We run limb-fitting clinics and need a right-side below-elbow myoelectric arm: socket, wrist and five-digit hand.
Our wearers go back to kitchens, workshops and keyboards, and they are hard on an arm.

1. Each digit moves separately, well enough to press one key. The thumb lies beside the palm or faces the fingers. A full free stroke takes at most 1 s, and every tip lifts 0.4 kg.
2. The arm carries 30 kg hanging in four closed fingers, even with a flat battery.
3. A knock on a finger's back or on the thumb breaks nothing.
4. The wrist goes from palm down to palm up. It stays put with 1.5 kg held 100 mm off its axis, and takes 5 N m against its ends.
5. A charge lasts 14 hours with 1,000 grips. Supply is 7.4 V nominal, as our test benches give. Charging meets IEC 60601-1.
6. It reads eight muscle sites. Our training software runs on a 67.6 x 31 mm, 200-contact SO-DIMM computer card, which the arm must carry.
7. Limits: 1.2 kg; 500 mm from brim to straight middle fingertip; 90 mm across the palm; 100 mm across the elbow.
8. Every limb differs, and we supply a scan. The reference limb is 70 mm wide over the epicondyles, 62 mm just above them and 56 mm at mid-forearm, and ends 105 mm from the point of the elbow. The arm goes on one-handed and stays on without straps in daily use.
9. Expect sweat inside, splashes and grit outside, but no immersion.
10. A clinic can change the hand on a wearer's socket with hand tools.
11. We take 200 a year at a build cost near 7,000 euros. The maker is a small precision workshop with two fitters and 10,000 euros for tooling in all.

# The design

**Thirty kilograms on a flat battery**

The load that shapes the hand is the one it must hold without current. 30 kg in four fingers is 75 N each. Hooked 29 mm from the knuckle, that is 2.2 N m. Spur gears would need a brake in every digit. A single-start worm needs none: at module 0.7 on a 4 mm pitch radius its lead angle is 5 degrees, and with about 40% efficiency in grease it cannot be driven backwards.

The wheel has 24 teeth and a pitch radius of 8.4 mm, so 2.2 N m puts 262 N on the teeth. Root stress is 262 / (5 x 0.7 x 0.34) = 220 MPa, against about 350 MPa yield for phosphor bronze. The same 262 N runs along the worm, far too much for a small gearmotor's own bearings. I therefore put the worm between two F3-8M thrust bearings, rated 590 N static, and let it slide on the motor shaft's flat. A bronze plug closes the rear and carries the motor. A shim in it is picked for 0.02 to 0.07 mm of end play.

The motor is a 10 mm coreless type for 7.4 V, rated 2.2 mN m, with a 36:1 head. At the knuckle that gives 0.0022 x 864 x 0.32 = 0.61 N m. The middle fingertip moves up to 133 mm per radian of knuckle, because its middle joint turns too, so the tip lifts 4.6 N less a little for the return spring. It needs 3.9 N. At 13,200 rpm the knuckle could make 92 deg/s. I set 88, and 70 degrees takes 0.8 s. The thumb's swing covers 90 degrees, which 36:1 would only just do in a second, so it gets a 30:1 head: 110 deg/s and 0.51 N m. On its longest lever of about 88 mm that is still 5.8 N.

**Six drives in one hand**

Separate keys mean one motor per finger, and the thumb needs two. Motor and worm together are about 64 mm long, and a first segment has 38 mm between its joints, so the finger drives cannot sit in the fingers. Motors in the forearm with tendons would lose their tension at every hand change and wind up as the wrist turns. The four finger drives therefore lie in the palm behind their knuckles. At 12 mm wide they fit a 19 mm pitch and a 79 mm palm. The thumb is a single long segment and holds its own bend drive. The swing drive lies across the heel of the hand.

A second motor per finger for the middle joint would cost money and room. A crossed steel link does that work, bending the joint 86 degrees while the knuckle bends 70.

A locked worm makes a knock dangerous. In the fingers the wheel is only a sector, with an open cradle that pushes a 3 mm pin in the first segment. It drives the finger shut, and lets the pin go when something folds the finger further. A torsion spring at the middle joint opens the finger and keeps the pin in its cradle. The thumb must push both ways, so its two wheels are full rings that slip on steel hubs at 2 to 2.5 N m. At worst that is 2.5 / 0.0084 = 298 N on the thrust bearings, half their rating.

**A wrist without a motor**

A powered wrist would be a seventh drive, with its mass and cost. The other hand can turn this one. A hollow spigot runs in a bronze bush, and a wave spring pulls its flange onto an acetal washer. The spring must exceed the 300 N hanging load, so it is set to 360 N. With assumed friction of 0.2 at the washer (20.9 mm mean radius) and 0.15 at the thrust washer (11.8 mm), it holds about 2.1 N m. A ring nut, tight on a shoulder, fixes the spring's height. A 3 mm pin in an arc slot ends the turn. At 5 N m it sees 5 / 0.015 = 333 N.

Four wires pass through the 12 mm bore: supply, return and a CAN pair. With only half a turn of twist, no slip ring is needed.

**The limb's side**

A harness is a nuisance every day, and a locking liner costs length. Two wings of the socket grip above the epicondyles instead. They spread about 4 mm each, from 62 to 70 mm, and slits free their front edges so that they can. A valve lets air out as the limb goes in, and its button lets it back.

The electrodes ring the forearm, each on a silicone gasket squeezed from 1 to 0.8 mm. Beyond the limb's end lie a two-cell 2,000 mAh pack and, above it, the box with the computer card. That card is powered only for training and log reading. In wear the arm draws about 85 mA: 14 h x 0.085 A + 0.7 Ah for 1,000 grips = 1.9 Ah. An outer shell slides over electrodes, pack and box, seated on an O-ring collar and on four horns nearer the wrist.

**What 200 a year allows**

The tooling money rules out hard moulds for covers. Socket and shell differ for each wearer anyway. All of these are PA12, printed in powder, and only the silicone tips are moulded. The drives share one block, worm and plug, so the shop makes 1,200 of each a year in proper batches.

The chassis is milled from 7075-T6, because I estimate up to 300 MPa in it and 6061 yields near 275. Blocks, first segments, knuckles and carrier hold pressed pins in thin walls. There I use 6061-T6, which does not share 7075-T6's tendency to crack in sweat.

**Building and opening it**

Each drive is built and checked on the bench, then its finger is pinned on. The wrist is built on the chassis. The thumb goes in from the side, then the fingers, the motor board, the leads and the covers. In the socket, electrodes, pack and box go in before the shell. To change a hand, the clinic takes out four M3 screws, draws the hand forward and unplugs three leads.

**Check against the brief**

The changes called for under 2, 5, 8 and 9 are still missing from the model below. They hold up its release: no wearer takes the arm home before they are in and proved, and trials on a limb stay in the clinic.

1. Digits: separate movement and stroke met by calculation; a 12 mm fingertip fits one key of 19 mm pitch, the thumb's 90 degrees take it from beside the palm to facing the fingers, and the slowest free stroke is 0.82 s of the 1 s allowed. Lifting 0.4 kg is to be tested: with the finger shut and its spring fully wound, the weakest tip has about 4.2 N for 3.9 N, before the finger's own weight and friction. A loaded finger is slower, near 56 deg/s.
2. 30 kg: missed as a whole arm without a harness. The hand holds it by calculation, with all four fingers on the handle. Whether shaking makes the loaded worms creep is to be tested. A thick handle may raise the torque to 3.1 N m, or 370 N on the teeth. If two fingers take everything, that doubles to 740 N and overloads teeth and bearings. Finger wheels and thrust bearings must be resized to hold those 740 N and the finger checked with them, which may widen the palm. The wings spring with only about 25 N each, and I count on some 30 N from them, a third of it for the arm's own weight, so carrying more than about 2 kg on a hanging arm needs a harness. The arm must therefore get a detachable one with anchors on the inner socket, proved at 30 kg. For what is picked up without it, the wings need a catch that locks them over the epicondyles; its hold and its pressure on the skin are to be tested. Held out level, more than about 10 kg tips the flange off its washer and leaves the rest to the bush; wear there is to be tested.
3. Knocks: to be tested. A finger folds and the thumb slips, then finds its zero again on its stops. A blow that forces a finger open or sideways has no such relief; what it does to pins, teeth and fork must be worked out before release.
4. Wrist: range met, with 180 degrees between the stops. Holding needs 1.5 N m against an estimated 2.1, to be tested; 0.1 mm of wear costs 6%. At 5 N m the stop pin's 333 N act about 2 mm from the flange and bend it at 333 x 2 / 2.65 = 250 MPa, which a hardened pin takes.
5. Charge: 14 hours by the sum above, to be tested with the boots under 9 on, since only 0.1 Ah is left over. An aged pack at the usual 80% holds 1.6 Ah and misses, so one of at least 2.4 Ah must go in. 7.4 V met, with two 3.7 V cells. The arm has no isolator, so IEC 60601-1 rests on a medical-grade mains unit and data lead, and is to be tested with them.
6. Eight sites and the card: met, with eight electrodes and a 200-contact socket that has room for 67.6 x 31 mm.
7. Size and mass: met as drawn, at about 1.03 kg, 440 mm, 79 mm and 87 mm, where 1.2 kg, 500, 90 and 100 mm are allowed. Both are to be checked again with the changes under 2, 5 and 9 in.
8. Fit: sizes met on the reference limb, at 70, 62 and 56 mm inside; one-handed fitting, comfort and daily wear without straps to be tested. Other limbs need sections drawn from their scans, which the model doesn't take in yet. Whether the harness under 2 may serve for daily loads above 2 kg is still to be asked of the clinics.
9. Sweat: to be tested. Splashes and grit: missed as drawn, and to be tested once the hand is sealed. The hand's seams have gaps of about 0.3 mm, and the finger wheels stay open in their forks, where washing can carry off the grease that their efficiency depends on. A soft boot over each finger's fork, moulded straight so that it helps the spring open the finger, and a seal in the seams must keep water and grit out. The boots' drag comes off the 4.2 N at the tip and has to be measured in closing and opening; for a short lift the motor can go to its peak of 3.4 mN m, which makes that about 6.7 N.
10. Hand change: met, with one hexagon key.
11. Cost: not costed. Parts and tooling must be priced against 7,000 and 10,000 euros, and the two fitters' hours counted for 200 arms, before release. The common drive, the unpowered wrist and the printed covers serve it.

design.py (build123d, millimetres) builds the pieces and their assembly, and ends with product, the parts list, where each made piece names the folder of its shop programs. Its other words: bodies: what moves as one, the first standing still; joins: how the copies of a body hold; joints: a tree, each at 0 in the pose drawn; stops: copies that meet at the end of a range; loops: pins that close a linkage; couples: gears, screws, belts and cables; springs: their two ends; order: each copy with the way it comes from, and how far; show: about six seconds of the product at work; stands: false if it is held, hung or bolted down; mounted: what a wall, door or bench holds; yearly: how many are made in a year; spec: the ratings, loads, sizes and flows of such a product; drives: what moves each axis; tools: tool points with their payload; harnesses: wires and cables with their ends, holds and runs, cut to length. Part 1 of 4:

FILE: design.py
"""Below-elbow myoelectric arm, right side: socket with eight electrodes, friction wrist, and a hand with six worm drives."""

import functools
import math
from bisect import bisect
from itertools import accumulate

from build123d import *


def polar(radius, degrees):
    return radius * math.cos(math.radians(degrees)), radius * math.sin(math.radians(degrees))


# ---- Pose and ranges
WRIST_HEIGHT, ARM_SLOPE, SOCKET_ROLL, HAND_RISE = 55.2, 11, 25, 7
FLEX, FLEX_MAX = 11, 70
SWING, SWING_MAX = 20, 90
OPEN, OPEN_MIN, OPEN_MAX = 8, -5, 50
WRIST_RANGE = (-SOCKET_ROLL, 180 - SOCKET_ROLL)  # from palm down through thumb up to palm up

# ---- Hand layout: x from the wrist ring to the fingertips, y to the thumb, z out of the back
FINGER_PITCH = 19
KNUCKLES = {"index": (88, 1.5 * FINGER_PITCH, -11), "middle": (93, 0.5 * FINGER_PITCH, -8), "ring": (91, -0.5 * FINGER_PITCH, -8), "little": (83, -1.5 * FINGER_PITCH, -11)}
OUTER_L = {"index": 44, "middle": 47, "ring": 44, "little": 36}
SWING_AT, CARRIER_L = (32, 23, -22), 25

# ---- Worm drive, the same at all six axes: the pivot is y, the worm lies along x above it
MODULE, TEETH, PRESSURE_ANGLE, BACKLASH = 0.7, 24, 20, 0.06
WHEEL_R, WORM_R, LEAD = MODULE * TEETH / 2, 4, math.pi * MODULE
CENTRES, LEAD_ANGLE = WHEEL_R + WORM_R, math.degrees(math.atan(MODULE / (2 * WORM_R)))
WHEEL_W, WHEEL_RIM_R, THROAT_R, HUB_W, HUB_R = 5, 9.3, WORM_R - MODULE, 5.5, 2.7
WORM_D, WORM_L, WORM_HUB_D, WORM_HUB_L, WORM_BORE, WORM_FLAT, WORM_CHAMFER = 9.2, 8.4, 5.6, 9, 3.1, 1.25, 1
WORM_ROOT_R = WORM_R - 1.25 * MODULE
WORM_GAP = LEAD / 2 - 2.5 * MODULE * math.tan(math.radians(PRESSURE_ANGLE))
BEARING_D, BEARING_W, BEARING_X, RACE_T, RACE_PLAY = 8, 3.5, 4.52, 1, 0.2  # F3-8M grooved ball thrust bearing
BEARING_END = BEARING_X + BEARING_W
MOTOR_D, MOTOR_L, MOTOR_X, NOSE_D, FINE_PITCH, NOSE_L, SHAFT_D, SHAFT_FLAT, SHAFT_END_D = 10, 40, -14, 6, 0.5, 2, 3, 1.2, 2
PLUG_D, PLUG_THREAD, PLUG_L, NOSE_TAP_L, NOSE_DRILL_L, PLUG_TAP_L, WORM_ROOM_END = 10, (2.7, 5.6), 8, 2.75, 3.5, 4.85, 5
PLUG_HEAD_D, PLUG_FLATS, PLUG_RELIEF_D = 12, 11, 9.3
SHIM_BORE, SHIM_T = 4, 0.2  # DIN 988, 4 x 8
WORM_ROOM_D = PLUG_D - FINE_PITCH
BLOCK_W, BLOCK_REAR, BLOCK_FRONT, BLOCK_CHIN, CHEEK_R, BROW_R, LUG_R = 10, -12.5, 10.2, 6.8, 3.4, 4, 2.4
BARREL_W, BARREL_R, BARREL_CHAMFER, BARREL_BOTTOM, BULKHEAD_X = 12, 5, 2.5, 8.2, -7.5
BLOCK_TOP = CENTRES + BARREL_W / 2
TAIL_END, TAIL_TOP, SEAT_Z, TAIL_SCREWS = -24.5, 4, -1, (-15.5, -21.5)
SLOT_W, SLOT_STEPS = 5.6, ((-10.6, 16, BLOCK_CHIN), (-7.6, 7.6, 9.6))  # from, to, height
PIN_D, SMALL_PIN_D, LINK_PIN_L, STOP_PIN_L, BUSH_D, BUSH_L, WORM_BUSH_L, PRESS, RUNNING = 3, 2, 4.5, 6, 4, 2.25, 2, 0.03, 0.04
PIN_OVERSIZE = 0.015  # ground pins, pressed into H7 holes
BUSH_BORE, EYE_BORE = 3.05, 2.05
BUSH_SEATS = (-SLOT_W / 2 - BUSH_L, SLOT_W / 2)  # the bushes stand proud, so that the forks bear on bronze
DRIVE_ANGLE, HEEL_ANGLE, BEND_WHEEL_TURN = 15, 210, 60
DRIVE_PIN = polar(5.3, DRIVE_ANGLE)

# ---- Slip clutch and wheel guard at each of the thumb's two axes
CLUTCH_D, CLUTCH_PLAY, CLUTCH_GROOVE_D, CLUTCH_ANGLE, CLUTCH_PIN_R, KEYWAY_FLOOR = 12, 0.06, 11, 22.5, 4.9, 3.8
SLIP_RING_W, SLIP_RING_T, SLIP_WAVES, SLIP_SQUEEZE, SLIP_GAP = 4, 0.15, 14, 0.04, 2.6
CLUTCH_PIN, CLUTCH_GROOVE_W = polar(CLUTCH_PIN_R, CLUTCH_ANGLE), SLIP_RING_W + 0.1
GUARD_R, GUARD_W, GUARD_EDGE_R, GUARD_EYE_R, GUARD_HEEL, GUARD_GAP = 10.7, 9.6, 2.8, 6.2, -3.8, 0.3
GUARD_ROOM = GUARD_R + GUARD_GAP

# ---- Fingers
FINGER_W, FORK_W, FIRST_L, ROOT_R, MIDDLE_R, EDGE_R = 14, 10.2, 38, 6.5, 6.2, 4
PASSAGE_H, PASSAGE_R, BACK_WALL_X, PALM_WALL_X, FORK_X = 9.6, 3.1, 8.4, 12.5, 31.4
GROUND_R, GROUND_ANGLE, CRANK_R, CRANK_ANGLE = 4.8, -125, 4, 135  # crossed four-bar
GROUND_PIN, CRANK_PIN, ACCESS_AT, ACCESS_D = polar(GROUND_R, GROUND_ANGLE), polar(CRANK_R, CRANK_ANGLE), polar(GROUND_R, GROUND_ANGLE + FLEX), 2.1
LINK_L = math.dist(GROUND_PIN, (FIRST_L + CRANK_PIN[0], CRANK_PIN[1]))
LINK_T, LINK_W, LINK_EYE_R, LINK_Y = 1.5, 2.6, 1.9, 1.2
TONGUE_W, TONGUE_R, SHOULDER_X, FIXED_BEND, LAST_L = 9.8, 6.2, 6.6, 25, 22
TANG_END, TANG_H, TANG_R, BOND = 14.6, 4.4, 1.6, 0.15
LINK_SLOT, RECESS_Y, RECESS_R, ARBOR_R = (3, LINK_Y - 0.1, LINK_Y + LINK_T + 0.1), 0.2, 5.4, 3.85
LEG_SLOT_END, LEG_SLOT_W = 9.5, 2
TIP_L, TIP_W, TIP_H = 13, 12, 10.6
CORE_L, FINGER_CORE, THUMB_CORE, BARB = 8.5, (4.6, 6), (10, 8), 1.2
TIP_ROWS = [(0, -TIP_W / 2, TIP_W / 2, -TIP_H / 2, TIP_H / 2, 2.6), (TIP_L, -5.4, 5.4, -4.6, 4.6, 2.3)]
SPRING_WIRE, SPRING_R, SPRING_TURNS, SPRING_PITCH, SPRING_LEGS, SPRING_LIFT, SPRING_Y = 0.7, 4.8, 6, 0.72, (8.5, 2), -3.1, -0.17
SPRING_HOOK_R = 2  # the short leg is bent outward, along the tang
SPRING_PRELOAD = 100  # degrees; the preload lifts the finger straight against its weight and its pins' friction

# ---- Thumb, in the frame of its drive
THUMB_ROWS = [(-61, -8, 8, 0, 19, 2.5), (-38, -9.5, 9.5, -4, 20.5, (2.6, 3.2)), (-22, -11, 11, -8, 21, (2.6, 3.2), 4),
              (-8, -12, 12, -11, 21.5, (2.8, 4), 3), (0, -12, 12, -10, 21.5, (2.8, 3.6), 5), (15, -11.5, 11.5, -9, 21.5, (2.8, 3), 8)]
THUMB_WALL, THUMB_TIP_AT, THUMB_SKIRT_R = 1.3, (THUMB_ROWS[0][0], 0, 9.5), 8.5
THUMB_TIP_ROWS = [(0, -8, 8, -9.5, 9.5, 2.5, 0), (TIP_L, -7.8, 7.8, -9, 9.3, 2.4, 0.5)]
SWING_SLOT_X, BEND_SLOT_X, FAIRING_END = GUARD_ROOM, CARRIER_L - GUARD_ROOM, 16
LEADS_D, CLIP_MOUTH, THUMB_CLIP, FAIRING_EYE = 2.4, 1.2, (-11.3, -8.3, 1.5), (14.8, 0, -8.4)
PARTITION_T, PARTITION_FLOOR = 2.4, -2.3
BONE_W, BONE_TOP, BONE_KNEE, BONE_END, BONE_TANG = 5, 6.6, (-58.5, 2.2), -66.5, (6.4, 11.6)
FOOT_X, FOOT_W, FOOT_FILLET, CRADLE_R = (-30, -12.8), 13, 1, 1.6
BONE_SCREWS, BONE_GRIP, CROSS_SCREW, CROSS_SCREW_Y = {-1: (-35, 3.5), 1: (-41, 3.5)}, 2.2, (-17.5, 5.7), -7.6
CROSS_BOSS_D, CROSS_BOSS_Y, SPACER_W, SPACER_H = 6, BLOCK_W / 2 + 0.4, 5.2, 2.6

# ---- Covers: rows are x, y from, y to, z from, z to, fullness, widest line
PALM_ROWS = [(-5, -23.5, 23.5, -24, 25, 2, 0), (2, -26.5, 26.5, -28, 25, (2, 2.15), -1), (10, -31, 31, -33, 24, (2.1, 2.6), -3), (20, -35, 35, -34, 22, (2.4, 3.2), -5),
             (38, -38, 38, -30, 19, (2.8, 3.5), -5), (60, -40, 39, -27, 15, (3.2, 3.5), -5), (76, -40, 39, -23, 12, (3.6, 3.5), -5), (93, -34, 37, -17, 9, (3.6, 3.5), -5)]
HUMP_ROWS = [(-30, -5, 5, 3, 15, 2.2, 9), (-16, -8, 8, 0, 20, 2.4, 10), (-4, -10, 10, -1, 20.5, 2.4, 10), (3, -10, 10, 1, 20.5, 2.4, 11), (13, -9, 9, 3, 20.5, 2.4, 11)]
COVER_WALL, COVER_SPLIT, SEAM, BOSS_D, PALM_GRIP = 1.9, -12.5, 0.3, 5.6, 2.9
BACK_SCREWS = [(13.5, 21.5, -8.2), (13.5, -21.5, -8.2), (59.5, FINGER_PITCH, -11.2), (59.5, -FINGER_PITCH, -11.2)]
PALM_SCREWS = [(10, 13, -19), (10, -13, -19), (71, FINGER_PITCH, -14.5), (71, -FINGER_PITCH, -14.5)]
THUMB_WINDOW, WELL_WALL = (22.6, 47, 11.7, 60, -60, COVER_SPLIT + SEAM / 2), 1.4
PAD_AT, PAD_SIZE, PAD_T, PAD_R, MOUND_TAPER = (65.5, 9, -30), (32, 42), 1.5, 6, 12  # opposite the closed fingers
LAP_H, LAP_GAP, LAP_FROM = 2, 0.2, 6  # the back cover's lip stands inside the palm cover's rim
CUFF_SCREWS, CUFF_SCREW_Z, CUFF_POST_D, CUFF_GAP = [(6, 10), (6, -10)], 21.8, 4.6, 0.2
CUFF_COLLAR_D, CUFF_COLLAR_H, CUFF_COLLAR_X = 7, 2, 0.7  # joins each post to the wall under its screw's head, set forward of the wrist ring

# ---- Chassis
CHASSIS_BOTTOM, CHASSIS_TOP, DECK_Z, CUTTER_R, GRIP = -25.5, 10, -14.5, 4.2, 2.5
KEEL_Y, ROOF_Y, ROOF_Z, RIBS_Y = 13.3, 33.5, (-13, -11.2), (-16.5, -11.5, 8.3)
DECK_FRONT = [(77, 35, 3), (77, 21, CUTTER_R), (81, 15.5), (81, -15.5), (72, -21, CUTTER_R), (72, -35, 3)]
CHASSIS_PLAN = [(-2, 17), (9, 17, CUTTER_R), (9, 25, 3), (17, 25, CUTTER_R), (17, 31), (27, ROOF_Y), (50, ROOF_Y, CUTTER_R), (55, 35), *DECK_FRONT,
                (53, -35, 3), (53, -17, CUTTER_R), (18, -17, CUTTER_R), (18, -25, 3), (9, -25, 3), (9, -17, CUTTER_R), (-2, -17)]
CHASSIS_WINDOW = (5, 21, -9, 9)
SEAT_W = BLOCK_W + 0.1
SWING_SEAT_X, SWING_CHANNEL_X = ((SWING_AT[0] - width / 2, SWING_AT[0] + width / 2) for width in (SEAT_W, BARREL_W + 0.4))
TOP_POCKETS = [(13, 95, -45, 45, -8.2), (-10, 30, 17, 45, -8.2), (-10, 30, -45, -17, -8.2), (23, 64, -45, 45, ROOF_Z[1]), (23, 95, 17, 45, ROOF_Z[1]), (23, 95, -45, -17, ROOF_Z[1]),
               (*SWING_CHANNEL_X, -45, 45, -17), (*SWING_CHANNEL_X, 7, 45, SWING_AT[2] - 0.2), (*SWING_SEAT_X, -6, 45, SWING_AT[2] + SEAT_Z),
               *((45 if y < -FINGER_PITCH else 55, 95, y - SEAT_W / 2, y + SEAT_W / 2, z + SEAT_Z) for x, y, z in KNUCKLES.values())]
UNDER_POCKETS = [(49, 95, -45, 45, -21), (57, 95, -45, 45, -18), (66, 95, -45, 45, DECK_Z),  # the two ribs step down to the deck
                 (42, 95, *RIBS_Y[1:], DECK_Z), (30, 95, KEEL_Y, 45, DECK_Z), (46, 95, -45, RIBS_Y[0], DECK_Z), (17, 53, KEEL_Y, 45, ROOF_Z[0]),
                 (-10, 14, -45, 45, -19), (-10, 6, -45, 45, -14), (-10, 20, 17, 45, -10.7), (-10, 30, -45, -17, -10.7)]
BOARD_SCREWS, POST_D = [(10, 13), (10, -13), (47, 0)], 6
LEAD_HOLE, LEAD_HOLE_D, LEAD_GROMMET_BORE = (43.5, 20), 4, 2.3
FLANGE_SCREWS = [(y, z) for y in (-13.5, 13.5) for z in (-6, 6)]
PILOT_D, PILOT_L, GROMMET_D, GROMMET_BORE = 16, 1.5, 7, 3.6
MOTOR_BOARD, MOTOR_BOARD_X = (45, 33, 1), 28.5

# ---- Wrist: stations along the forearm, 0 at the hand's side of the bright ring
RING_D, RING_T, WRIST_D, WRIST_L = 51, 3, (50, 52), 20
SPIGOT_D, SPIGOT_L, WRIST_SCREW_X, WRIST_SCREW_ANGLES, WRIST_SCREW_R = 45, 12, -27, (45, 135, 225, 315), 26.2
JOURNAL_D, JOURNAL_END, CABLE_BORE, SEAL_GROOVE, SEAL_GROOVE_D = 20, -17.2, 12, (-9, -7), 17.6
HOUSING_FRONT, HOUSING_WALL, HOUSING_BORE, WRIST_BUSH_D, FRICTION_D = -3.3, (-12, -4), 35, 23, (38, 45.6)
NUT_D, NUT_T, NUT_THREAD_D, NUT_PITCH, RELIEF_D, THRUST_T, SPANNER_R, SPANNER_D = 27, 5, 18, 0.75, 16.8, 1.5, 11.25, 1.5
NUT_X, RELIEF = JOURNAL_END - NUT_T, (JOURNAL_END - 1.5, JOURNAL_END)
WRIST_BUSH_BORE, SEAL_LEAD_IN = 20.04, (0.35, 1)  # pressing in closes the bore by 0.04
WAVES, WAVE_TURNS, WAVE_T, WAVE_D = 4, 4, 0.6, (20.6, 27)
STOP_R, STOP_SLOT_W, STOP_SLOT_DEPTH = 15, 3.6, 3
STOP_PLAY = math.degrees((STOP_SLOT_W - PIN_D) / 2 / STOP_R)
PORT_X, PORT_SEAT_R, PORT_SEAT_D, PORT_D, PORT_L = -12.5, 22.5, 11.5, 8, 3.5
TETHER_X, TETHER_ANGLE, TETHER_R, TETHER_EYE_D, TETHER_T = -9.5, 128, 25, 5.5, 0.8
WRIST_BOARD_D, WRIST_BOARD_T, WRIST_BOARD_SCREW_R, PORT_SLOT = 44.4, 1.6, 19.5, (15.2, 3.6, 7)
LAMINATION_D, LAMINATION_END, LAMINATION_FLANGE_D, SHELL_END = 48.5, -36, 53, -22

# ---- Socket
SHELL_ROWS = [(-248, -41.5, 41.5, -44, 58, (3.2, 2.2), 0), (-218, -41.5, 41.5, -43, 55, (3.2, 2.05), 0), (-188, -42, 42, -42, 42, 2), (-174, -41, 41, -41, 41, 2), (-130, -38, 38, -39, 39, 2),
              (-86, -35, 35, -35, 35, 2), (-70, -33, 33, -33, 33, 2), (-54, -31, 31, -31, 31, 2), (SHELL_END, -26, 26, -26, 26, 2)]
SHELL_WALL = 2.5
LOBE_ROWS = [(-248, -43, 43, -33, 44, (4.5, 3), 3.5), (-218, -43.5, 43.5, -33, 44, (4.5, 3), 3.5), (-202, -42.5, 42.5, -32, 41, (3.4, 3), 3.5), (-190, -39, 39, -28, 32, (3, 3), 3.5)]  # swellings over the condyles
LOBE_ROOM_ROWS = [(-249, -41, 41, -29, 42, (4.5, 2.6), 3.5), (-218, -41.4, 41.4, -29, 42, (4.5, 2.6), 3.5), (-205, -40.4, 40.4, -28, 39.5, (3.5, 2.6), 3.5),
                  (-195, -36, 36, -25, 31, (2.6, 2.6), 3.5)]  # hollow, so that the wings can spread
WING = [(-186, 48), (-196, 41), (-216, 33), (-231, 26), (-242, 10), (-243, -10), (-237, -26), (-219, -38), (-199, -47)]
RIM_LAND_X, RIM_LAND_D = -237, 53  # blunts the rim under the elbow, where the trim line runs out flat through the wall
BANDS, BAND_CENTRE, BAND_W, BAND_T = (50, 56.5), (-116, 7), 2.8, 1  # they bow toward the hand: radii and centre (x, z)
BAND_CONE = (-70, 33.15, 0.125)  # the shell under them: x, radius, taper
SOCKET_SCREW_X, SOCKET_SCREW_ANGLES, SOCKET_SCREW_R, SOCKET_POST_R = -180, (45, 135, 225, 315), 41.2, 36.7
# The shell sits on the inner socket at a sealed collar, and again on four horns 100 mm further on
COLLAR_X, COLLAR_D, HORN_X, HORN_D, SEAT_PLAY = (-192, -186), 76.5, (-86.5, -78.5), 62.7, 0.3
COLLAR_CORD, COLLAR_GROOVE_D, COLLAR_GROOVE_W = 2.5, 72.8, 3.3  # O-ring 72 x 2.5
POST_ROOT_D, POST_TOP_D, POST_H, POST_PAD_H = 14, 7.5, 8, 2.5  # the posts pass 1.5 under the seal's land, and meet ramped pads beyond it
# Stations round the elbow: front (x, z), back (x, z), half width. Inside it is 70 over the epicondyles and 62 just above them, and flares to the brim
LIMB = [((-181, 66), (-268, 46), 42), ((-193, 50), (-265, 22), 34), ((-196, 42), (-262, -3), 37), ((-194.5, 37), (-240, -20), 38), ((-192, 34), (-216, -30), 35),
        ((-187, 31.5), (-194, -32), 32), ((-174, 31), (-174, -31), 31), ((-160, 30), (-160, -30), 30), ((-150, 26), (-150, -26), 26), ((-144, 19), (-144, -19), 19), ((-141, 10), (-141, -10), 10)]
LIMB_WALL, OUTER_BRIM = 3, [(-176, 42), (-190, 45), (-214, 50), (-242, 45), (-260, 31), (-270, 14)]
INNER_BRIM = [(-176, 42), (-184, 56), (-195, 60), (-214, 52), (-242, 45), (-260, 31), (-270, 14)]
WING_GAP, WING_ROOTS = 20, ((-215, -170, 44), (-280, -238, -14))  # slots between the two wings: x from, x to, foot
BRIM_LAND_X, BRIM_LAND_Z, BRIM_LAND_RISE = (-280, -230), 33, 37  # blunts both wings' brims beside the rear slot
WING_KEYHOLE, KEYHOLE_D, WING_SLIT, SLIT_EDGE_R, SLIT_MOUTHS = (-203, 9), 14, 4, 0.6, {-1: 47, 1: 54}  # a slit frees each wing's front edge from the cup
VALVE_X, VALVE_R, VALVE_D, VALVE_PITCH, VALVE_L, VALVE_BOSS_D, VENT_D = -148, 34.5, 8, 1, 6, 15, 4  # expulsion valve at the cup's far end
VALVE_NECK_D, VALVE_NECK_L, VALVE_HEAD_D, VALVE_HOUSING, VALVE_FLANGE_T = 13.5, 4.2, 18, (11, 7.5), 2.2
VALVE_CORD, VALVE_GLAND = 1.5, (11.6, 1.2)  # O-ring 8 x 1.5
ELBOW_POINT, ELBOW_TILT, ELBOW_NOTCH_D = (-251, 0, -12), 40, 36  # the notch leaves the point of the elbow free
ELECTRODE_X, ELECTRODE_R, ELECTRODE, ELECTRODE_SCREW_X, ELECTRODE_FLOOR, ELECTRODE_STUB = -174, 27.2, (24, 12, 4), 8.5, 1.6, (6, 7, 5.8)
GASKET_T, GASKET_GAP = 1, 0.8
ELECTRODE_BED = ELECTRODE[2] + GASKET_GAP
ELECTRODE_ANGLES = [22.5 + 45 * k for k in range(8)]
BATTERY, BATTERY_X, POCKET_FLOOR, POCKET_WALL = (53, 34, 20), -112, -18.4, 2
FOAM_T, FOAM_GAP, SURROUND_H, FINGER_NOTCH = 2, 1.4, 6, 16  # room for the cells to swell
POCKET = (BATTERY[0] + 2 * FOAM_GAP, BATTERY[1] + 2 * FOAM_GAP)
CASE, CASE_X, CASE_Z, CASE_WALL, LID_T = (78, 39, 12), -100, POCKET_FLOOR + BATTERY[2] + 2 * FOAM_GAP, 1.4, 1.2
CASE_SCREWS = [(x, y) for x in (-33, 10) for y in (-22.8, 22.8)]
MAIN_BOARD, MAIN_BOARD_Z, CASE_PORTS = (74.6, 35.6, 1.2), 6, [(-21, 1, 15.5), (-21, -1, 15.5), (-3, -1, 12)]  # x, side, width
BUZZER_AT, SOUND_HOLE_D = (22, -8), 3
COMPUTER, COMPUTER_Y, COMPUTER_Z, COMPUTER_NOTCH_Y = (67.6, 31, 1), 1.5, 2.4, 4.5  # 200-contact SO-DIMM card
MODULE_BAR_Y, MODULE_PEGS = -12.3, [(-33.4, 1.6), (33.4, 1.1)]  # its socket: the bar's middle; x and hole of each peg
ADAPTER, ADAPTER_X, ADAPTER_Z, ADAPTER_SCREWS = (32, 24, 1.6), -121, -23.4, [(-12.5, -8), (-12.5, 8)]
ADAPTER_PEGS = [(12.7, 6), (12.7, 1)]  # Molex Nano-Fit 105313
SWITCH_X, SWITCH_ANGLE, SWITCH_R, SWITCH_POD, SWITCH_SCREW_X, SWITCH_D, SWITCH_L = -103, -110, 37.8, (30, 16, 6), 9.5, 10, 9.5
INSERT_D, INSERT_L, WASHER_T = 3, 3, 0.3

# ---- Sockets and their nets from pin 1 on
MOTOR_SOCKETS, WRIST_SOCKET_X = [(21.5, 1), (31.5, 1), (31.5, -1), (21.5, -1), (41.5, -1), (41.5, 1)], 16.5  # x, side
WRIST_NETS, SWITCH_NETS, PORT_NETS = ["VM", "GND", "CANH", "CANL"], ["BAT", "VM"], ["CHARGE", "GND", "USB_DP", "USB_DM"]
CELL_NETS, BATTERY_NETS = ["CELL", "GND", "NTC"], ["BAT", "GND", "NTC"]
BOX_NETS = ["VBOX", "GND", "CANH", "CANL", "USB_DP", "USB_DM", "CHARGE_STATE", "PLUGGED"]
ELECTRODE_GROUPS = [(8, 7, 6, 5), (1, 2, 3, 4)]


def motor_nets(k):
    return [f"M{k}A", f"M{k}B", "+3V3", "GND", f"ENC{k}A", f"ENC{k}B"]


def electrode_nets(*numbers):
    return [net for n in numbers for net in ("VEMG", "GND", f"EMG{n}")]


def middle_angle(flex):
    """How far the link bends the middle joint when the knuckle is bent by flex."""
    x, z = polar(GROUND_R, GROUND_ANGLE + flex)
    span = math.hypot(x - FIRST_L, z)
    toward = math.degrees(math.atan2(z, x - FIRST_L)) % 360
    return CRANK_ANGLE - toward + math.degrees(math.acos((span**2 + CRANK_R**2 - LINK_L**2) / (2 * span * CRANK_R)))


MIDDLE = middle_angle(FLEX)
SPRING_LEAN = math.degrees(math.acos(((LEG_SLOT_W - SPRING_WIRE) / 2 + SPRING_HOOK_R) / (SPRING_R + SPRING_HOOK_R)))
SPRING_WRAP = 360 * SPRING_TURNS - SPRING_LIFT + SPRING_LEAN + MIDDLE


# ---------------------------------------------------------------- Sculpted bodies

def section(x, y0, y1, z0, z1, n, mid, slope, side):
    """The outline across X at x: y0 to y1 wide at height mid, z0 to z1 high. n: 2 an ellipse, 3 full, 6 nearly square; (above, below) if they differ. Both halves lean in from mid by slope, the draft."""
    y, half, edges = (y0 + y1) / 2, (y1 - y0) / 2, []
    for high, power in zip((z1 - mid, z0 - mid), n if isinstance(n, tuple) else (n, n)):
        if abs(high) < 1e-6:
            edges.append(Edge.make_line((x, y1, mid), (x, y0, mid)))
            continue
        lean = min(slope * abs(high), 0.6 * half)
        turns = [k * math.pi / 400 for k in range(401)]
        rise = [abs(math.sin(t)) ** (2 / power) if 0 < k < 400 else 0 for k, t in enumerate(turns)]
        fine = [Vector(x, y + (half - lean * r) * math.copysign(abs(math.cos(t)) ** (2 / power), math.cos(t)), mid + high * r) for t, r in zip(turns, rise)]
        run = [0, *accumulate((b - a).length for a, b in zip(fine, fine[1:]))]
        spots = [(bisect(run, s := run[-1] * k / 12) - 1, s) for k in range(1, 12)]
        points = [fine[0], *(fine[i] + (fine[i + 1] - fine[i]) * ((s - run[i]) / (run[i + 1] - run[i])) for i, s in spots), fine[-1]]
        ways = [Vector(0, -lean, way * high).normalized() * (run[-1] / 12) for way in (1, -1)]
        edges.append(Edge.make_spline(points, ways, parameters=list(range(13)), scale=False))
    return Wire([edges[side < 0], Edge.make_line((x, y0, mid), (x, y1, mid))] if side else edges)


def rounded(s, depth, how):
    """Rows that close the end s over depth: a "dome", a barrel about "y" or "z" (which narrows at its tip, for draft), or "flat" with an edge of that radius."""
    x, y0, y1, z0, z1, n, mid = s
    y, out = (y0 + y1) / 2, []
    for f in (0.12, 0.2, 0.3, 0.4, 0.5, 0.6, 0.7, 0.8, 0.87, 0.93, 0.97, 0.99, 1):
        fy, fz = {"dome": (f, f), "y": (1, f), "z": (f, 1 - (1 - f) ** 4 * 1.3), "flat": (1, 1)}[how]
        edge = abs(depth) * (1 - f) * (how == "flat")
        out.append((x + depth * (1 - math.sqrt(1 - f * f)), y + (y0 - y) * fy + edge, y + (y1 - y) * fy - edge, mid + (z0 - mid) * fz + edge, mid + (z1 - mid) * fz - edge, n, mid))
    return out


def even(rows):
    """Rows at even steps, on curves that pass through the given ones and never overshoot them: a loft through uneven sections bulges."""
    flat = [(*r[:5], *(r[5] if isinstance(r[5], tuple) else (r[5], r[5])), r[6]) for r in rows]
    steps = [math.hypot(b[0] - a[0], max(abs(v - u) for u, v in zip(a[1:5], b[1:5]))) for a, b in zip(flat, flat[1:])]
    rates = [[(v - u) / h for u, v in zip(a, b)] for a, b, h in zip(flat, flat[1:], steps)]
    slopes = [rates[0], *([2 * p * q / (p + q) if p * q > 0 else 0 for p, q in zip(a, b)] for a, b in zip(rates, rates[1:])), rates[-1]]
    out, count = [], min(max(round(sum(steps) / 15), 20), 40)
    for i in range(count):
        s, k = i * sum(steps) / (count - 1), 0
        while k < len(steps) - 1 and s > steps[k]:
            s, k = s - steps[k], k + 1
        t, h = s / steps[k], steps[k]
        r = [(1 + 2 * t) * (1 - t) ** 2 * a + t * (1 - t) ** 2 * h * p + t * t * (3 - 2 * t) * b + t * t * (t - 1) * h * q for a, b, p, q in zip(flat[k], flat[k + 1], slopes[k], slopes[k + 1])]
        out.append((*r[:5], (r[5], r[6]), r[7]))
    return out


def laid(rows, wall, start, end, past):
    rows = [(*r[:5], r[5] if len(r) > 5 else 2.5, r[6] if len(r) > 6 else (r[3] + r[4]) / 2) for r in rows]
    if wall:
        slope = lambda k, i: (rows[min(k + 1, len(rows) - 1)][i] - rows[max(k - 1, 0)][i]) / (rows[min(k + 1, len(rows) - 1)][0] - rows[max(k - 1, 0)][0])
        rows = [(r[0], *(r[i] + wall * math.hypot(1, slope(k, i)) * (1 if i % 2 else -1) for i in range(1, 5)), *r[5:]) for k, r in enumerate(rows)]
    for way, how in ((1, start), (-1, end)):
        first, rest = (rows[0], rows[1:]) if way > 0 else (rows[-1], rows[-2::-1])
        first = (first[0] + way * (wall if how else -past * bool(wall)), *first[1:])
        rows = ((rounded(first, way * max(how[0] - wall, 1), how[1]) if how else [first]) + rest)[::way]
    return even(rows)


def body(rows, wall=0.0, start=None, end=None, side=0, past=1.0, draft=1.5, at=Plane.XY):
    """A smooth solid along X through rows (x, y0, y1, z0, z1, n, mid); n and mid may be left off; mid = z0 (a flat bottom) is for solid bodies with square or dome ends only.
    start, end: (depth, "dome", "y", "z" or "flat") closes that end inside the first or last x, round or with an edge radius, and the next row lies further in than depth; None cuts it square and leaves it open.
    With wall: the room inside, which runs past an open end. side: 1 or -1 gives only what lies above or below mid; a room then reaches 1 past it, so that a half shell is the one less the other. at: where X, Y and Z lie."""
    rows = [(*r[:6], r[6] - side * bool(wall)) for r in laid(rows, wall, start, end, past)]
    near = [(rows[max(k - 1, 0)], rows[min(k + 1, len(rows) - 1)]) for k in range(len(rows))]
    steep = [min(math.hypot(1, max(abs(b[1] - a[1]), abs(b[2] - a[2])) / (b[0] - a[0])), 4) for a, b in near]
    return Solid.make_loft([at * section(*r, math.tan(math.radians(draft)) * s, side) for r, s in zip(rows, steep)])


def bent(stations, n):
    """A smooth solid that bends in the XZ plane, through sections given by their two edges (x, z) and their half width."""
    wires = []
    for (ax, az), (bx, bz), half in stations:
        across = Vector(ax - bx, 0, az - bz)
        plane = Plane(((ax + bx) / 2, 0, (az + bz) / 2), x_dir=(across.Z, 0, -across.X), z_dir=across)
        wires.append(plane * section(0, -half, half, -across.length / 2, across.length / 2, n, 0, 0, 0))
    return Solid.make_loft(wires)


# ---------------------------------------------------------------- Features

ADD, CUT, KEEP = Mode.ADD, Mode.SUBTRACT, Mode.INTERSECT
STANDING = (Align.CENTER, Align.CENTER, Align.MIN)
HERE, ALONG_X, ALONG_Y, SIDEWAYS, OVER = Location(), Rot(0, 90, 0), Rot(-90, 0, 0), Rot(90, 0, 0), Rot(180, 0, 0)


def boss(d, z0, z1, *places, mode=ADD):
    """A cylinder from z0 to z1 along the z of each place."""
    with Locations(*(place * Pos(0, 0, z0) for place in places or [HERE])):
        Cylinder(d / 2, z1 - z0, align=STANDING, mode=mode)


def hole(d, z0, z1, *places):
    boss(d, z0, z1, *places, mode=CUT)


def tapped(d, pitch, depth, *places):
    """A blind tapped hole that goes in along the z of each place, with the tap drill's run-out and point."""
    core, bottom = (d - pitch) / 2, depth + 2 * pitch
    hole(d, -0.5, depth, *places)
    hole(2 * core, 0, bottom, *places)
    with Locations(*(place * Pos(0, 0, bottom) for place in places)):
        Cone(core, 0, core * math.tan(math.radians(20)), align=STANDING, mode=CUT)


def countersunk(d, depth, *places, recess=0):
    """The seat of an ISO 10642 screw whose head lies flush with each place, or at the foot of a round recess."""
    rim = 1.12 * d + (0.05 if recess else 1.5)
    hole({2: 2.4, 3: 3.4}[d], -depth, 0, *places)
    with Locations(*(place * Pos(0, 0, -0.62 * d) for place in places)):
        Cone(d / 2, rim, rim - d / 2, align=STANDING, mode=CUT)
    if recess:
        hole(2 * rim, 0.05, recess, *places)


def pad(x0, x1, y0, y1, z0, z1, r=0, at=HERE, mode=ADD):
    """A block whose upright corners have the radius r."""
    with BuildSketch(Plane(at * Pos((x0 + x1) / 2, (y0 + y1) / 2, z0)), mode=Mode.PRIVATE) as plan:
        RectangleRounded(x1 - x0, y1 - y0, r) if r else Rectangle(x1 - x0, y1 - y0)
    extrude(plan.sketch, z1 - z0, mode=mode)


def pocket(*sizes, **more):
    pad(*sizes, **more, mode=CUT)


def slab(length, width, z0, z1, r=0, at=HERE, mode=ADD):
    pad(-length / 2, length / 2, -width / 2, width / 2, z0, z1, r, at, mode)


def figure(corners, plane=Plane.XY):
    """A sketch through corners (u, v) or (u, v, radius)."""
    with BuildSketch(plane, mode=Mode.PRIVATE) as drawn:
        Polygon(*(corner[:2] for corner in corners), align=None)
        for u, v, radius in (corner for corner in corners if len(corner) == 3):
            fillet(drawn.vertices().sort_by_distance((u, v, 0))[0], radius)
    return drawn.sketch


def turned(profile, mode=ADD):
    """Revolves a profile of (diameter, z) about z."""
    revolve(figure([(d / 2, z) for d, z in profile], Plane.XZ), Axis.Z, mode=mode)


def sleeve_profile(outside, bore, length, edge):
    return [(bore, 0), (outside - 2 * edge, 0), (outside, edge), (outside, length - edge), (outside - 2 * edge, length), (bore, length)]


def across(*spots):
    """Places whose z runs along y, through spots (x, z)."""
    return [Pos(x, 0, z) * ALONG_Y for x, z in spots]


def radial(x, radius, angles):
    """Places round the forearm whose z points outward; angle 0 is up, 90 the little finger's side."""
    return [Rot(angle, 0, 0) * Pos(x, 0, radius) for angle in angles]


def in_lathe(places):
    """The same places on a turned piece, whose axis is z."""
    return [ALONG_X.inverse() * place for place in places]


# ---------------------------------------------------------------- Worm drive

def block_profile():
    lug_x, lug_z, slant = GROUND_PIN[0] - LUG_R, GROUND_PIN[1] - LUG_R, CHEEK_R * math.sqrt(2)
    with BuildSketch() as side:
        add(figure([(BLOCK_REAR, BLOCK_TOP), (BLOCK_REAR, TAIL_TOP, 2.1), (TAIL_END, TAIL_TOP), (TAIL_END, SEAT_Z), (lug_x, SEAT_Z, 2.1), (lug_x, lug_z, 2.3),
                    (lug_z + slant, lug_z, 2.3), (CHEEK_R, CHEEK_R - slant, CHEEK_R), (CHEEK_R, BLOCK_CHIN, 2.1), (BLOCK_FRONT, BLOCK_CHIN), (BLOCK_FRONT, BLOCK_TOP, BROW_R)]))
    return side.sketch


def barrel_profile():
    """The block's full width: the barrel, and a bulkhead behind the fork that fills the slot in the cover."""
    return figure([(BLOCK_REAR, 0), (BULKHEAD_X, 0), (BULKHEAD_X, BARREL_BOTTOM, PASSAGE_R), (BLOCK_FRONT + 1, BARREL_BOTTOM), (BLOCK_FRONT + 1, BLOCK_TOP + 1), (BLOCK_REAR, BLOCK_TOP + 1)])


def barrel_chamfers(gap=0):
    """Takes off the barrel's two front corners, up its face and round its brow, which leaves the knuckle humps their wall."""
    front, half, brow = BLOCK_FRONT + gap * math.sqrt(2), BARREL_W / 2, Axis((BLOCK_FRONT - BROW_R, 0, BLOCK_TOP - BROW_R), (0, -1, 0))
    corner = [(front + 1, half - BARREL_CHAMFER - 1), (front + 1, half + 1), (front - BARREL_CHAMFER - 1, half + 1)]
    for side in (-1, 1):
        waste = figure([(x, side * y) for x, y in corner], Plane.XY.offset(brow.position.Z))
        extrude(waste, BLOCK_TOP, dir=(0, 0, -1), mode=CUT)
        revolve(waste, brow, 90, mode=CUT)


def make_drive_block():
    """Worm barrel with two cheeks for the pivot, and a tail that is screwed to its seat. The barrel is packed with PTFE grease."""
    worm_axis = Pos(0, 0, CENTRES) * ALONG_X
    with BuildPart() as piece:
        extrude(Plane.XZ * block_profile(), BLOCK_W / 2, both=True)
        extrude(Plane.XZ * (barrel_profile() & block_profile()), BARREL_W / 2, both=True)
        slab(2 * BLOCK_TOP, BARREL_W, TAIL_END, BLOCK_FRONT, BARREL_R, ALONG_X, KEEP)
        barrel_chamfers()
        hole(BUSH_D, BLOCK_REAR, BLOCK_FRONT, worm_axis)
        hole(BEARING_D, BLOCK_REAR, BEARING_END, worm_axis)
        hole(WORM_ROOM_D, BLOCK_REAR, WORM_ROOM_END, worm_axis)
        hole(PLUG_D, BLOCK_REAR, BLOCK_REAR + PLUG_TAP_L, worm_axis)
        for x0, x1, height in SLOT_STEPS:
            pocket(x0, x1, -SLOT_W / 2, SLOT_W / 2, -10, height, 2.1)
        hole(BUSH_D, -BLOCK_W, BLOCK_W, *across((0, 0)))
        hole(SMALL_PIN_D, -BLOCK_W, BLOCK_W, *across(GROUND_PIN))
        hole(2, SEAT_Z, TAIL_TOP + 1, *(Pos(x, 0) for x in TAIL_SCREWS))
    return piece.part


def block_room(gap, seat=HERE):
    """Hollows a cover for the drive block's barrel and its wheel."""
    with BuildPart(mode=Mode.PRIVATE) as room:
        pad(-BLOCK_TOP - gap, -2, -BARREL_W / 2 - gap, BARREL_W / 2 + gap, MOTOR_X - 5, BLOCK_FRONT + gap, BARREL_R + gap - 0.1, ALONG_X)
        pad(MOTOR_X - 2, BLOCK_FRONT + gap, -BLOCK_W / 2 - gap, BLOCK_W / 2 + gap, 0, CENTRES)
        extrude(figure([(-20, 0), (BLOCK_FRONT + 2 * gap, 0), (BLOCK_FRONT + 2 * gap, BLOCK_TOP + 2 * gap, BROW_R + 1.3), (-20, BLOCK_TOP + 2 * gap)], Plane.XZ), 10, both=True, mode=KEEP)
        barrel_chamfers(gap)
    add(seat * room.part, mode=CUT)
    hole(2 * WHEEL_RIM_R + 1, -BLOCK_W / 2 - gap, BLOCK_W / 2 + gap, seat * ALONG_Y)


WORM_PROFILE = [(0, -WORM_HUB_L / 2), (WORM_HUB_D, -WORM_HUB_L / 2), (WORM_HUB_D, -WORM_L / 2), (WORM_D, WORM_CHAMFER - WORM_L / 2),
                (WORM_D, WORM_L / 2 - WORM_CHAMFER), (WORM_HUB_D, WORM_L / 2), (WORM_HUB_D, WORM_HUB_L / 2), (0, WORM_HUB_L / 2)]


def worm_bore():
    with BuildSketch() as bore:
        Circle(WORM_BORE / 2)
        with Locations((WORM_FLAT + 1, 0)):
            Rectangle(2, WORM_BORE, mode=CUT)
    return bore.sketch


def make_worm():
    """Single start, right hand; it slides on the shaft's flat, and its hubs bear on the two thrust bearings."""
    outside = WORM_D / 2 + 0.1
    flare = (outside - WORM_ROOT_R) * math.tan(math.radians(PRESSURE_ANGLE))
    gap = figure([(WORM_ROOT_R, -WORM_GAP / 2), (outside, -WORM_GAP / 2 - flare), (outside, WORM_GAP / 2 + flare), (WORM_ROOT_R, WORM_GAP / 2)], Plane.XZ)
    groove = sweep(gap, Helix(LEAD, LEAD, WORM_R), is_frenet=True)
    with BuildPart() as piece:
        turned(WORM_PROFILE)
        for turn in range(-3, 3):
            add(Pos(0, 0, (turn + 0.25) * LEAD) * Rot(0, 0, 90) * groove, mode=CUT)
        extrude(worm_bore(), WORM_HUB_L, both=True, mode=CUT)
    return piece.part


def throat(radius, z):
    """The wheel's radius at which a circle round the worm's axis lies, z off the wheel's middle."""
    return CENTRES - math.sqrt(radius**2 - z**2)


def tooth_gap(z):
    """The gap that the worm's thread rolls out of the wheel at z: each flank is the involute of the thread's slope there."""
    reach, slope, root = math.hypot(WORM_R, z), math.tan(math.radians(PRESSURE_ANGLE)), throat(WORM_R + 1.25 * MODULE, z)
    half, flanks = LEAD / 4 + BACKLASH / 2 - (reach - WORM_R) * slope, []
    for side in (-1, 1):
        base = WHEEL_R / math.hypot(1, slope * WORM_R / reach + side * MODULE / 2 * z / reach**2)
        involute = lambda r: math.tan(a := math.acos(min(base / r, 1))) - a
        at_pitch, foot, tip = (MODULE / 2 * math.atan(z / WORM_R) + side * half) / WHEEL_R, max(base, root + 0.1), WHEEL_RIM_R + 0.03
        flanks.append([polar(r, math.degrees(at_pitch + side * (involute(r) - involute(WHEEL_R)))) for r in (root, foot, (foot + tip) / 2, tip)])
    with BuildSketch(Plane.XY.offset(z), mode=Mode.PRIVATE) as gap:
        with BuildLine():
            for flank in flanks:
                ThreePointArc(*flank[1:])
            Polyline(flanks[0][1], flanks[0][0], flanks[1][0], flanks[1][1])
            Polyline(flanks[0][3], (WHEEL_RIM_R + 1, 0), flanks[1][3])
        make_face()
    return gap.sketch


def wheel_sector():
    """What is left of the wheel, from the angle of its toe to its heel: the link passes under its hub."""
    with BuildSketch() as kept:
        Polygon((0, 0), polar(20, DRIVE_ANGLE), (20, 20), (-20, 20), polar(20, HEEL_ANGLE), align=None)
        Circle(HUB_R + 0.05)
        fillet(kept.vertices().sort_by_distance((0, 0, 0))[:2], 1.05)
    return kept.sketch


def toothed_disc():
    """Throated, so that the worm bears on a line across the whole face."""
    step = 360 / TEETH
    gap = loft([tooth_gap(k * HUB_W / 4) for k in range(-2, 3)])
    with BuildPart() as disc:
        boss(2 * WHEEL_RIM_R, -WHEEL_W / 2, WHEEL_W / 2)
        Torus(CENTRES, THROAT_R, mode=CUT)
        with PolarLocations(0, TEETH, step / 2):
            add(gap, mode=CUT)
    return disc.part


def make_worm_wheel():
    """Free on the joint pin. The open cradle in its toe pushes the drive pin shut, so a knock on the finger's back folds the finger; its heel stops on the link's eye."""
    disc = toothed_disc()
    with BuildPart() as piece:
        add(disc)
        boss(2 * HUB_R, -HUB_W / 2, HUB_W / 2)
        extrude(wheel_sector(), HUB_W, both=True, mode=KEEP)
        hole(BUSH_BORE, -HUB_W, HUB_W, HERE, Pos(*DRIVE_PIN))
    return piece.part


THUMB_WHEEL_BORE = [(CLUTCH_D + 0.2, WHEEL_W / 2), (CLUTCH_D, WHEEL_W / 2 - 0.25), (CLUTCH_D, -WHEEL_W / 2)]


def make_thumb_wheel():
    """A toothed ring that slips on its hub at 2 to 2.5 N m, about 30 N on the thumb's tip and half of what the thrust bearings bear. It meshes wherever it comes to rest."""
    disc = toothed_disc()
    with BuildPart() as piece:
        add(disc)
        turned([(0, WHEEL_W / 2), *THUMB_WHEEL_BORE, (0, -WHEEL_W / 2)], CUT)
    return piece.part


def make_clutch_hub():
    """Keyed to the carrier by joint pin and clutch pin. The tolerance ring lies in its groove, and its two lands centre the wheel."""
    with BuildPart() as piece:
        boss(CLUTCH_GROOVE_D, -HUB_W / 2, HUB_W / 2)
        boss(CLUTCH_D - CLUTCH_PLAY, CLUTCH_GROOVE_W / 2, HUB_W / 2, HERE, OVER)
        hole(BUSH_BORE, -HUB_W, HUB_W)
        pocket(KEYWAY_FLOOR, CLUTCH_D, -EYE_BORE / 2, EYE_BORE / 2, -HUB_W, HUB_W)
    return piece.part


def make_tolerance_ring():
    """A split spring band whose waves are squeezed between hub and wheel; the clutch pin stands in its gap."""
    with BuildPart() as piece:
        with PolarLocations(CLUTCH_GROOVE_D / 2 - SLIP_SQUEEZE + 1.5, SLIP_WAVES):
            Cylinder(1.5, SLIP_RING_W - 1)
        add(make_ring(CLUTCH_D + 1, CLUTCH_D - 2 * SLIP_RING_T, SLIP_RING_W).moved(Pos(0, 0, -SLIP_RING_W / 2)))
        boss(CLUTCH_D + PRESS, -SLIP_RING_W, SLIP_RING_W, mode=KEEP)
        pocket(0, CLUTCH_D, -SLIP_GAP / 2, SLIP_GAP / 2, -SLIP_RING_W, SLIP_RING_W)
    return piece.part


def make_wheel_guard():
    """A trough round a thumb wheel that keeps grease in and grit out; it is bonded under the block's chin and to its lug."""
    inner, rim = SLOT_W / 2, WHEEL_RIM_R + GUARD_GAP
    half = [(rim, inner), (GUARD_EYE_R, inner), (GUARD_EYE_R, GUARD_W / 2), (GUARD_R, GUARD_W / 2, GUARD_EDGE_R)]
    mouth = [(15, BLOCK_CHIN - BOND), (15, 15), (-15, 15), (-15, GUARD_HEEL), (-6, GUARD_HEEL), (-4.9, -5.45), (-3.5, -6.5), (-1.5, -6.5), (1.5, -5.5), (4.4, 0), (4.4, BLOCK_CHIN - 0.5), (5.5, BLOCK_CHIN - BOND)]
    with BuildPart() as piece:
        revolve(figure([*half, *((r, -y, *edge) for r, y, *edge in half[::-1])]), Axis.Y)
        extrude(figure(mouth, Plane.XZ), GUARD_W, both=True, mode=CUT)
    return piece.part


BUSH_PROFILE, WORM_BUSH_PROFILE = sleeve_profile(BUSH_D + PRESS, BUSH_BORE, BUSH_L, 0.15), sleeve_profile(BUSH_D + PRESS, EYE_BORE, WORM_BUSH_L, 0.15)


def make_pivot_bush():
    """The reamer goes through each pair again once they are pressed in."""
    with BuildPart() as piece:
        turned(BUSH_PROFILE)
    return piece.part


def make_worm_bush():
    with BuildPart() as piece:
        turned(WORM_BUSH_PROFILE)
    return piece.part


PLUG_HEAD_L, PLUG_FLOOR = BLOCK_REAR - MOTOR_X, -MOTOR_X - BEARING_END - SHIM_T
PLUG_PROFILE = [(0, 0), (PLUG_HEAD_D - 0.6, 0), (PLUG_HEAD_D, 0.3), (PLUG_HEAD_D, PLUG_HEAD_L), (PLUG_RELIEF_D, PLUG_HEAD_L), (PLUG_RELIEF_D, PLUG_THREAD[0]), (PLUG_D, PLUG_THREAD[0]),
                (PLUG_D, PLUG_THREAD[1] - 0.3), (WORM_ROOM_D - RUNNING, PLUG_THREAD[1]), (WORM_ROOM_D - RUNNING, PLUG_L - 0.3), (WORM_ROOM_D - 0.6, PLUG_L), (0, PLUG_L)]


def plug_hexagon():
    with BuildSketch() as hexagon:
        RegularPolygon(PLUG_FLATS / 2, 6, major_radius=False)
    return hexagon.sketch

def make_thrust_plug():
    """Carries the motor's nose, the shaft and the rear thrust bearing. A spanner draws its head tight on the block, with no thread locker; the shim in it is picked for 0.02 to 0.07 of end play."""
    with BuildPart() as piece:
        turned(PLUG_PROFILE)
        extrude(plug_hexagon(), PLUG_L, mode=KEEP)
        hole(SHAFT_D + RUNNING, 0, PLUG_L)
        hole(BEARING_D, PLUG_FLOOR, PLUG_L)
        hole(NOSE_D - FINE_PITCH, 0, NOSE_DRILL_L)
        hole(NOSE_D, 0, NOSE_TAP_L)
    return piece.part


def make_gearmotor():
    """Encoder, coreless motor and planetary head with a threaded nose. The leads leave the middle of the rear face, so it may stop at any angle."""
    with BuildPart() as piece:
        turned([(0, -MOTOR_L), (MOTOR_D - 0.6, -MOTOR_L), (MOTOR_D, 0.3 - MOTOR_L), (MOTOR_D, -35.3), (MOTOR_D - 0.6, -35), (MOTOR_D, -34.7), (MOTOR_D, -13.3),
                (MOTOR_D - 0.6, -13), (MOTOR_D, -12.7), (MOTOR_D, 0), (NOSE_D, 0), (NOSE_D, NOSE_L), (SHAFT_D + 0.06, NOSE_L), (SHAFT_D + 0.06, -4), (0, -4)])
    return piece.part


def make_gearmotor_shaft():
    shoulder = BEARING_END - 0.3 - MOTOR_X
    with BuildPart() as piece:
        boss(SHAFT_D, -3.95, shoulder)
        boss(SHAFT_END_D, shoulder, BLOCK_FRONT - MOTOR_X)
        chamfer(piece.edges().sort_by(Axis.Z)[-1], 0.2)
        pocket(SHAFT_FLAT, SHAFT_D, -SHAFT_D, SHAFT_D, -MOTOR_X - BEARING_X - 0.3, shoulder)
    return piece.part


def make_housing_washer():
    """The thrust bearing's fixed race with its cage of balls."""
    with BuildPart() as piece:
        boss(BEARING_D, BEARING_W - RACE_T, BEARING_W)
        boss(BEARING_D - RACE_PLAY, RACE_T + 0.02, BEARING_W)
        hole(SHAFT_D + RACE_PLAY, 0, BEARING_W)
    return piece.part


def make_ring(outside, bore, length):
    with BuildPart() as piece:
        boss(outside, 0, length)
        hole(bore, 0, length)
    return piece.part


# ---------------------------------------------------------------- Fingers

def first_profile():
    lean = 90 - math.degrees(math.asin((ROOT_R - MIDDLE_R) / FIRST_L))
    (ax, az), (bx, bz) = polar(ROOT_R, lean), polar(MIDDLE_R, lean)
    with BuildSketch() as side:
        with BuildLine():
            ThreePointArc((ax, az), (-ROOT_R, 0), (ax, -az))
            Line((ax, -az), (FIRST_L + bx, -bz))
            ThreePointArc((FIRST_L + bx, -bz), (FIRST_L + MIDDLE_R, 0), (FIRST_L + bx, bz))
            Line((FIRST_L + bx, bz), (ax, az))
        make_face()
    return side.sketch


def access_notch():
    """Runs from the link's pin out through the cheek's edge."""
    with BuildSketch() as notch:
        SlotCenterPoint(polar(ROOT_R, GROUND_ANGLE + FLEX), ACCESS_AT, ACCESS_D)
    return notch.sketch


def make_first_segment():
    """A tube for the link, forked at both ends."""
    with BuildPart() as piece:
        extrude(Plane.XZ * first_profile(), FINGER_W / 2, both=True)
        fillet(piece.faces().filter_by(Plane.XZ).edges(), EDGE_R)
        slab(PASSAGE_H, FORK_W, 0, FIRST_L, PASSAGE_R, ALONG_X, CUT)
        pocket(-PASSAGE_H / 2, 15, -FORK_W / 2, FORK_W / 2, 0, PALM_WALL_X, PASSAGE_R, ALONG_X)
        pocket(-10, BACK_WALL_X, -FORK_W / 2, FORK_W / 2, -10, 10)
        pocket(FORK_X, FIRST_L + 10, -FORK_W / 2, FORK_W / 2, -10, 10)
        hole(PIN_D, -FINGER_W, FINGER_W, *across((0, 0), DRIVE_PIN, (FIRST_L, 0)))
        extrude(Plane.XZ * access_notch(), FINGER_W, dir=(0, 1, 0), mode=CUT)  # the link's pin goes in here
    return piece.part


def tip_core(high, wide):
    """The keyed peg under a tip, along z, barbed all round."""
    with BuildPart(mode=Mode.PRIVATE) as peg:
        for z, more in ((-1, 0), (4.4, 0), (4.5, BARB), (5.4, BARB), (CORE_L, -0.6)):
            with BuildSketch(Plane.XY.offset(z)):
                RectangleRounded(high + 2 * more, wide + 2 * more, 1.8 + more)
        loft(ruled=True)
    return peg.part


def tip_seat(length):
    return Pos(length - LAST_L + 1, 0, 0) * Rot(0, FIXED_BEND, 0) * Pos(LAST_L - TIP_L, 0, 0) * ALONG_X


def knuckle_profile():
    lower = [polar(TONGUE_R, -80), (SHOULDER_X, -5), (SHOULDER_X, -TANG_H / 2, TANG_R), (TANG_END, -TANG_H / 2, 0.8)]
    with BuildSketch() as side:
        Circle(TONGUE_R)
        add(figure([*lower, *((x, -z, *radius) for x, z, *radius in lower[::-1])]))
    return side.sketch


def spring_recess():
    """Room for the coil round its arbor and for its long leg, and a slot in the tang for the short one."""
    with BuildSketch() as recess:
        Circle(RECESS_R)
        SlotOverall(LEG_SLOT_END, LEG_SLOT_W, align=(Align.MIN, Align.CENTER))
        fillet(recess.vertices().filter_by_position(Axis.X, 0, RECESS_R), SPRING_HOOK_R - SPRING_WIRE / 2)
        with Locations((-0.5, 0)):
            Rectangle(3 * TONGUE_R, 4 * TONGUE_R, align=(Align.MAX, Align.CENTER))
        Circle(ARBOR_R, mode=CUT)
    return recess.sketch


def make_middle_knuckle():
    """Carries bushes, link pin and spring in metal; the outer segment is bonded over its tang."""
    with BuildPart() as piece:
        extrude(Plane.XZ * knuckle_profile(), TONGUE_W / 2, both=True)
        pocket(-10, *LINK_SLOT, -10, 10)
        extrude(Plane.XZ.offset(-RECESS_Y) * spring_recess(), TONGUE_W, dir=(0, -1, 0), mode=CUT)
        hole(BUSH_D, -FINGER_W, FINGER_W, *across((0, 0)))
        hole(SMALL_PIN_D, -FINGER_W, FINGER_W, *across(CRANK_PIN))
    return piece.part


def outer_segment(length):
    """Middle and last phalanx in one."""
    knee = Pos(length - LAST_L + 1, 0, 0)
    places = [(Pos(SHOULDER_X, 0, 0), 6.2, 6.9), (Pos((SHOULDER_X + knee.position.X) / 2, 0, 0), 5.9, 6.5), (knee * Rot(0, FIXED_BEND / 2, 0), 6.1, 6.6),
              (tip_seat(length) * ALONG_X.inverse(), TIP_H / 2, TIP_W / 2)]
    edge = lambda place, z: ((p := (place * Pos(0, 0, z)).position).X, p.Z)
    mortise = [(SHOULDER_X, -TANG_H / 2 - TANG_R), (SHOULDER_X + TANG_R, -TANG_H / 2 - BOND), (TANG_END + 0.4, -TANG_H / 2 - BOND)]
    with BuildPart() as piece:
        add(bent([(edge(place, high), edge(place, -high), half) for place, high, half in places], 2.6))
        add(tip_seat(length) * tip_core(*FINGER_CORE))
        extrude(figure([*mortise, *((x, -z) for x, z in mortise[::-1])], Plane.XZ), TONGUE_W / 2 + BOND, both=True, mode=CUT)
    return piece.part


def make_outer_segment():
    return outer_segment(OUTER_L["index"])


def make_long_outer_segment():
    return outer_segment(OUTER_L["middle"])


def make_short_outer_segment():
    return outer_segment(OUTER_L["little"])


def fingertip_skin():
    return body(TIP_ROWS, end=(6, "dome"), draft=0, at=Plane(ALONG_X.inverse()))


def make_fingertip():
    with BuildPart() as piece:
        add(fingertip_skin())
        add(tip_core(*FINGER_CORE), mode=CUT)
    return piece.part


def link_profile():
    """Cranked to pass under the wheel's hub and over the middle pin."""
    spine = [(0, -0.4), (3, -0.9), (8, -0.9), (LINK_L - 6, 0.5), (LINK_L - 3, 0.6), (LINK_L, 0.4)]
    with BuildSketch() as flat:
        Polygon(*((x, y - LINK_W / 2) for x, y in spine), *((x, y + LINK_W / 2) for x, y in spine[::-1]), align=None)
        with Locations((0, 0), (LINK_L, 0)):
            Circle(LINK_EYE_R)
    return flat.sketch


def make_link():
    with BuildPart() as piece:
        extrude(link_profile(), LINK_T)
        hole(EYE_BORE, 0, LINK_T, HERE, Pos(LINK_L, 0))
    return piece.part


def spring_path():
    """Coil about z that starts on +x; the long leg bears in the first segment, the short one in the middle knuckle."""
    with BuildLine() as path:
        coil = Helix(SPRING_PITCH, SPRING_PITCH * SPRING_WRAP / 360, SPRING_R, lefthand=True)
        Line(coil @ 0 + Vector(0, SPRING_LEGS[0]), coil @ 0)
        hook = JernArc(coil @ 1, polar(1, -90 - SPRING_WRAP), SPRING_HOOK_R, SPRING_LEAN)
        Line(hook @ 1, hook @ 1 + (hook % 1) * SPRING_LEGS[1])
    return path.wire()


def make_torsion_spring():
    path = spring_path()
    with BuildPart() as piece:
        with BuildSketch(Plane(path @ 0, z_dir=path % 0)):
            Circle(SPRING_WIRE / 2)
        sweep(path=path)
    return piece.part


# ---------------------------------------------------------------- Thumb

BEND_FRAME = Plane((CARRIER_L, 0, 0), x_dir=(0, 1, 0), z_dir=(1, 0, 0)).location
BEND_CLUTCH_PIN = tuple((BEND_FRAME * Rot(0, BEND_WHEEL_TURN, 0) * Pos(CLUTCH_PIN[0], 0, CLUTCH_PIN[1])).position)[:2]


def carrier_side():
    half, end = FINGER_W / 2, CARRIER_L + FINGER_W / 2
    with BuildSketch() as side:
        Polygon((0, -ROOT_R), (SWING_SLOT_X, -ROOT_R), (SWING_SLOT_X + 2, -half), (end, -half), (end, -FORK_W / 2), (BEND_SLOT_X, -FORK_W / 2), (BEND_SLOT_X, FORK_W / 2),
                (end, FORK_W / 2), (end, half), (SWING_SLOT_X + 2, half), (SWING_SLOT_X, ROOT_R), (0, ROOT_R), align=None)
        fillet(side.vertices().sort_by_distance((BEND_SLOT_X, 0, 0))[:2], PASSAGE_R)
        Circle(ROOT_R)
    return side.sketch
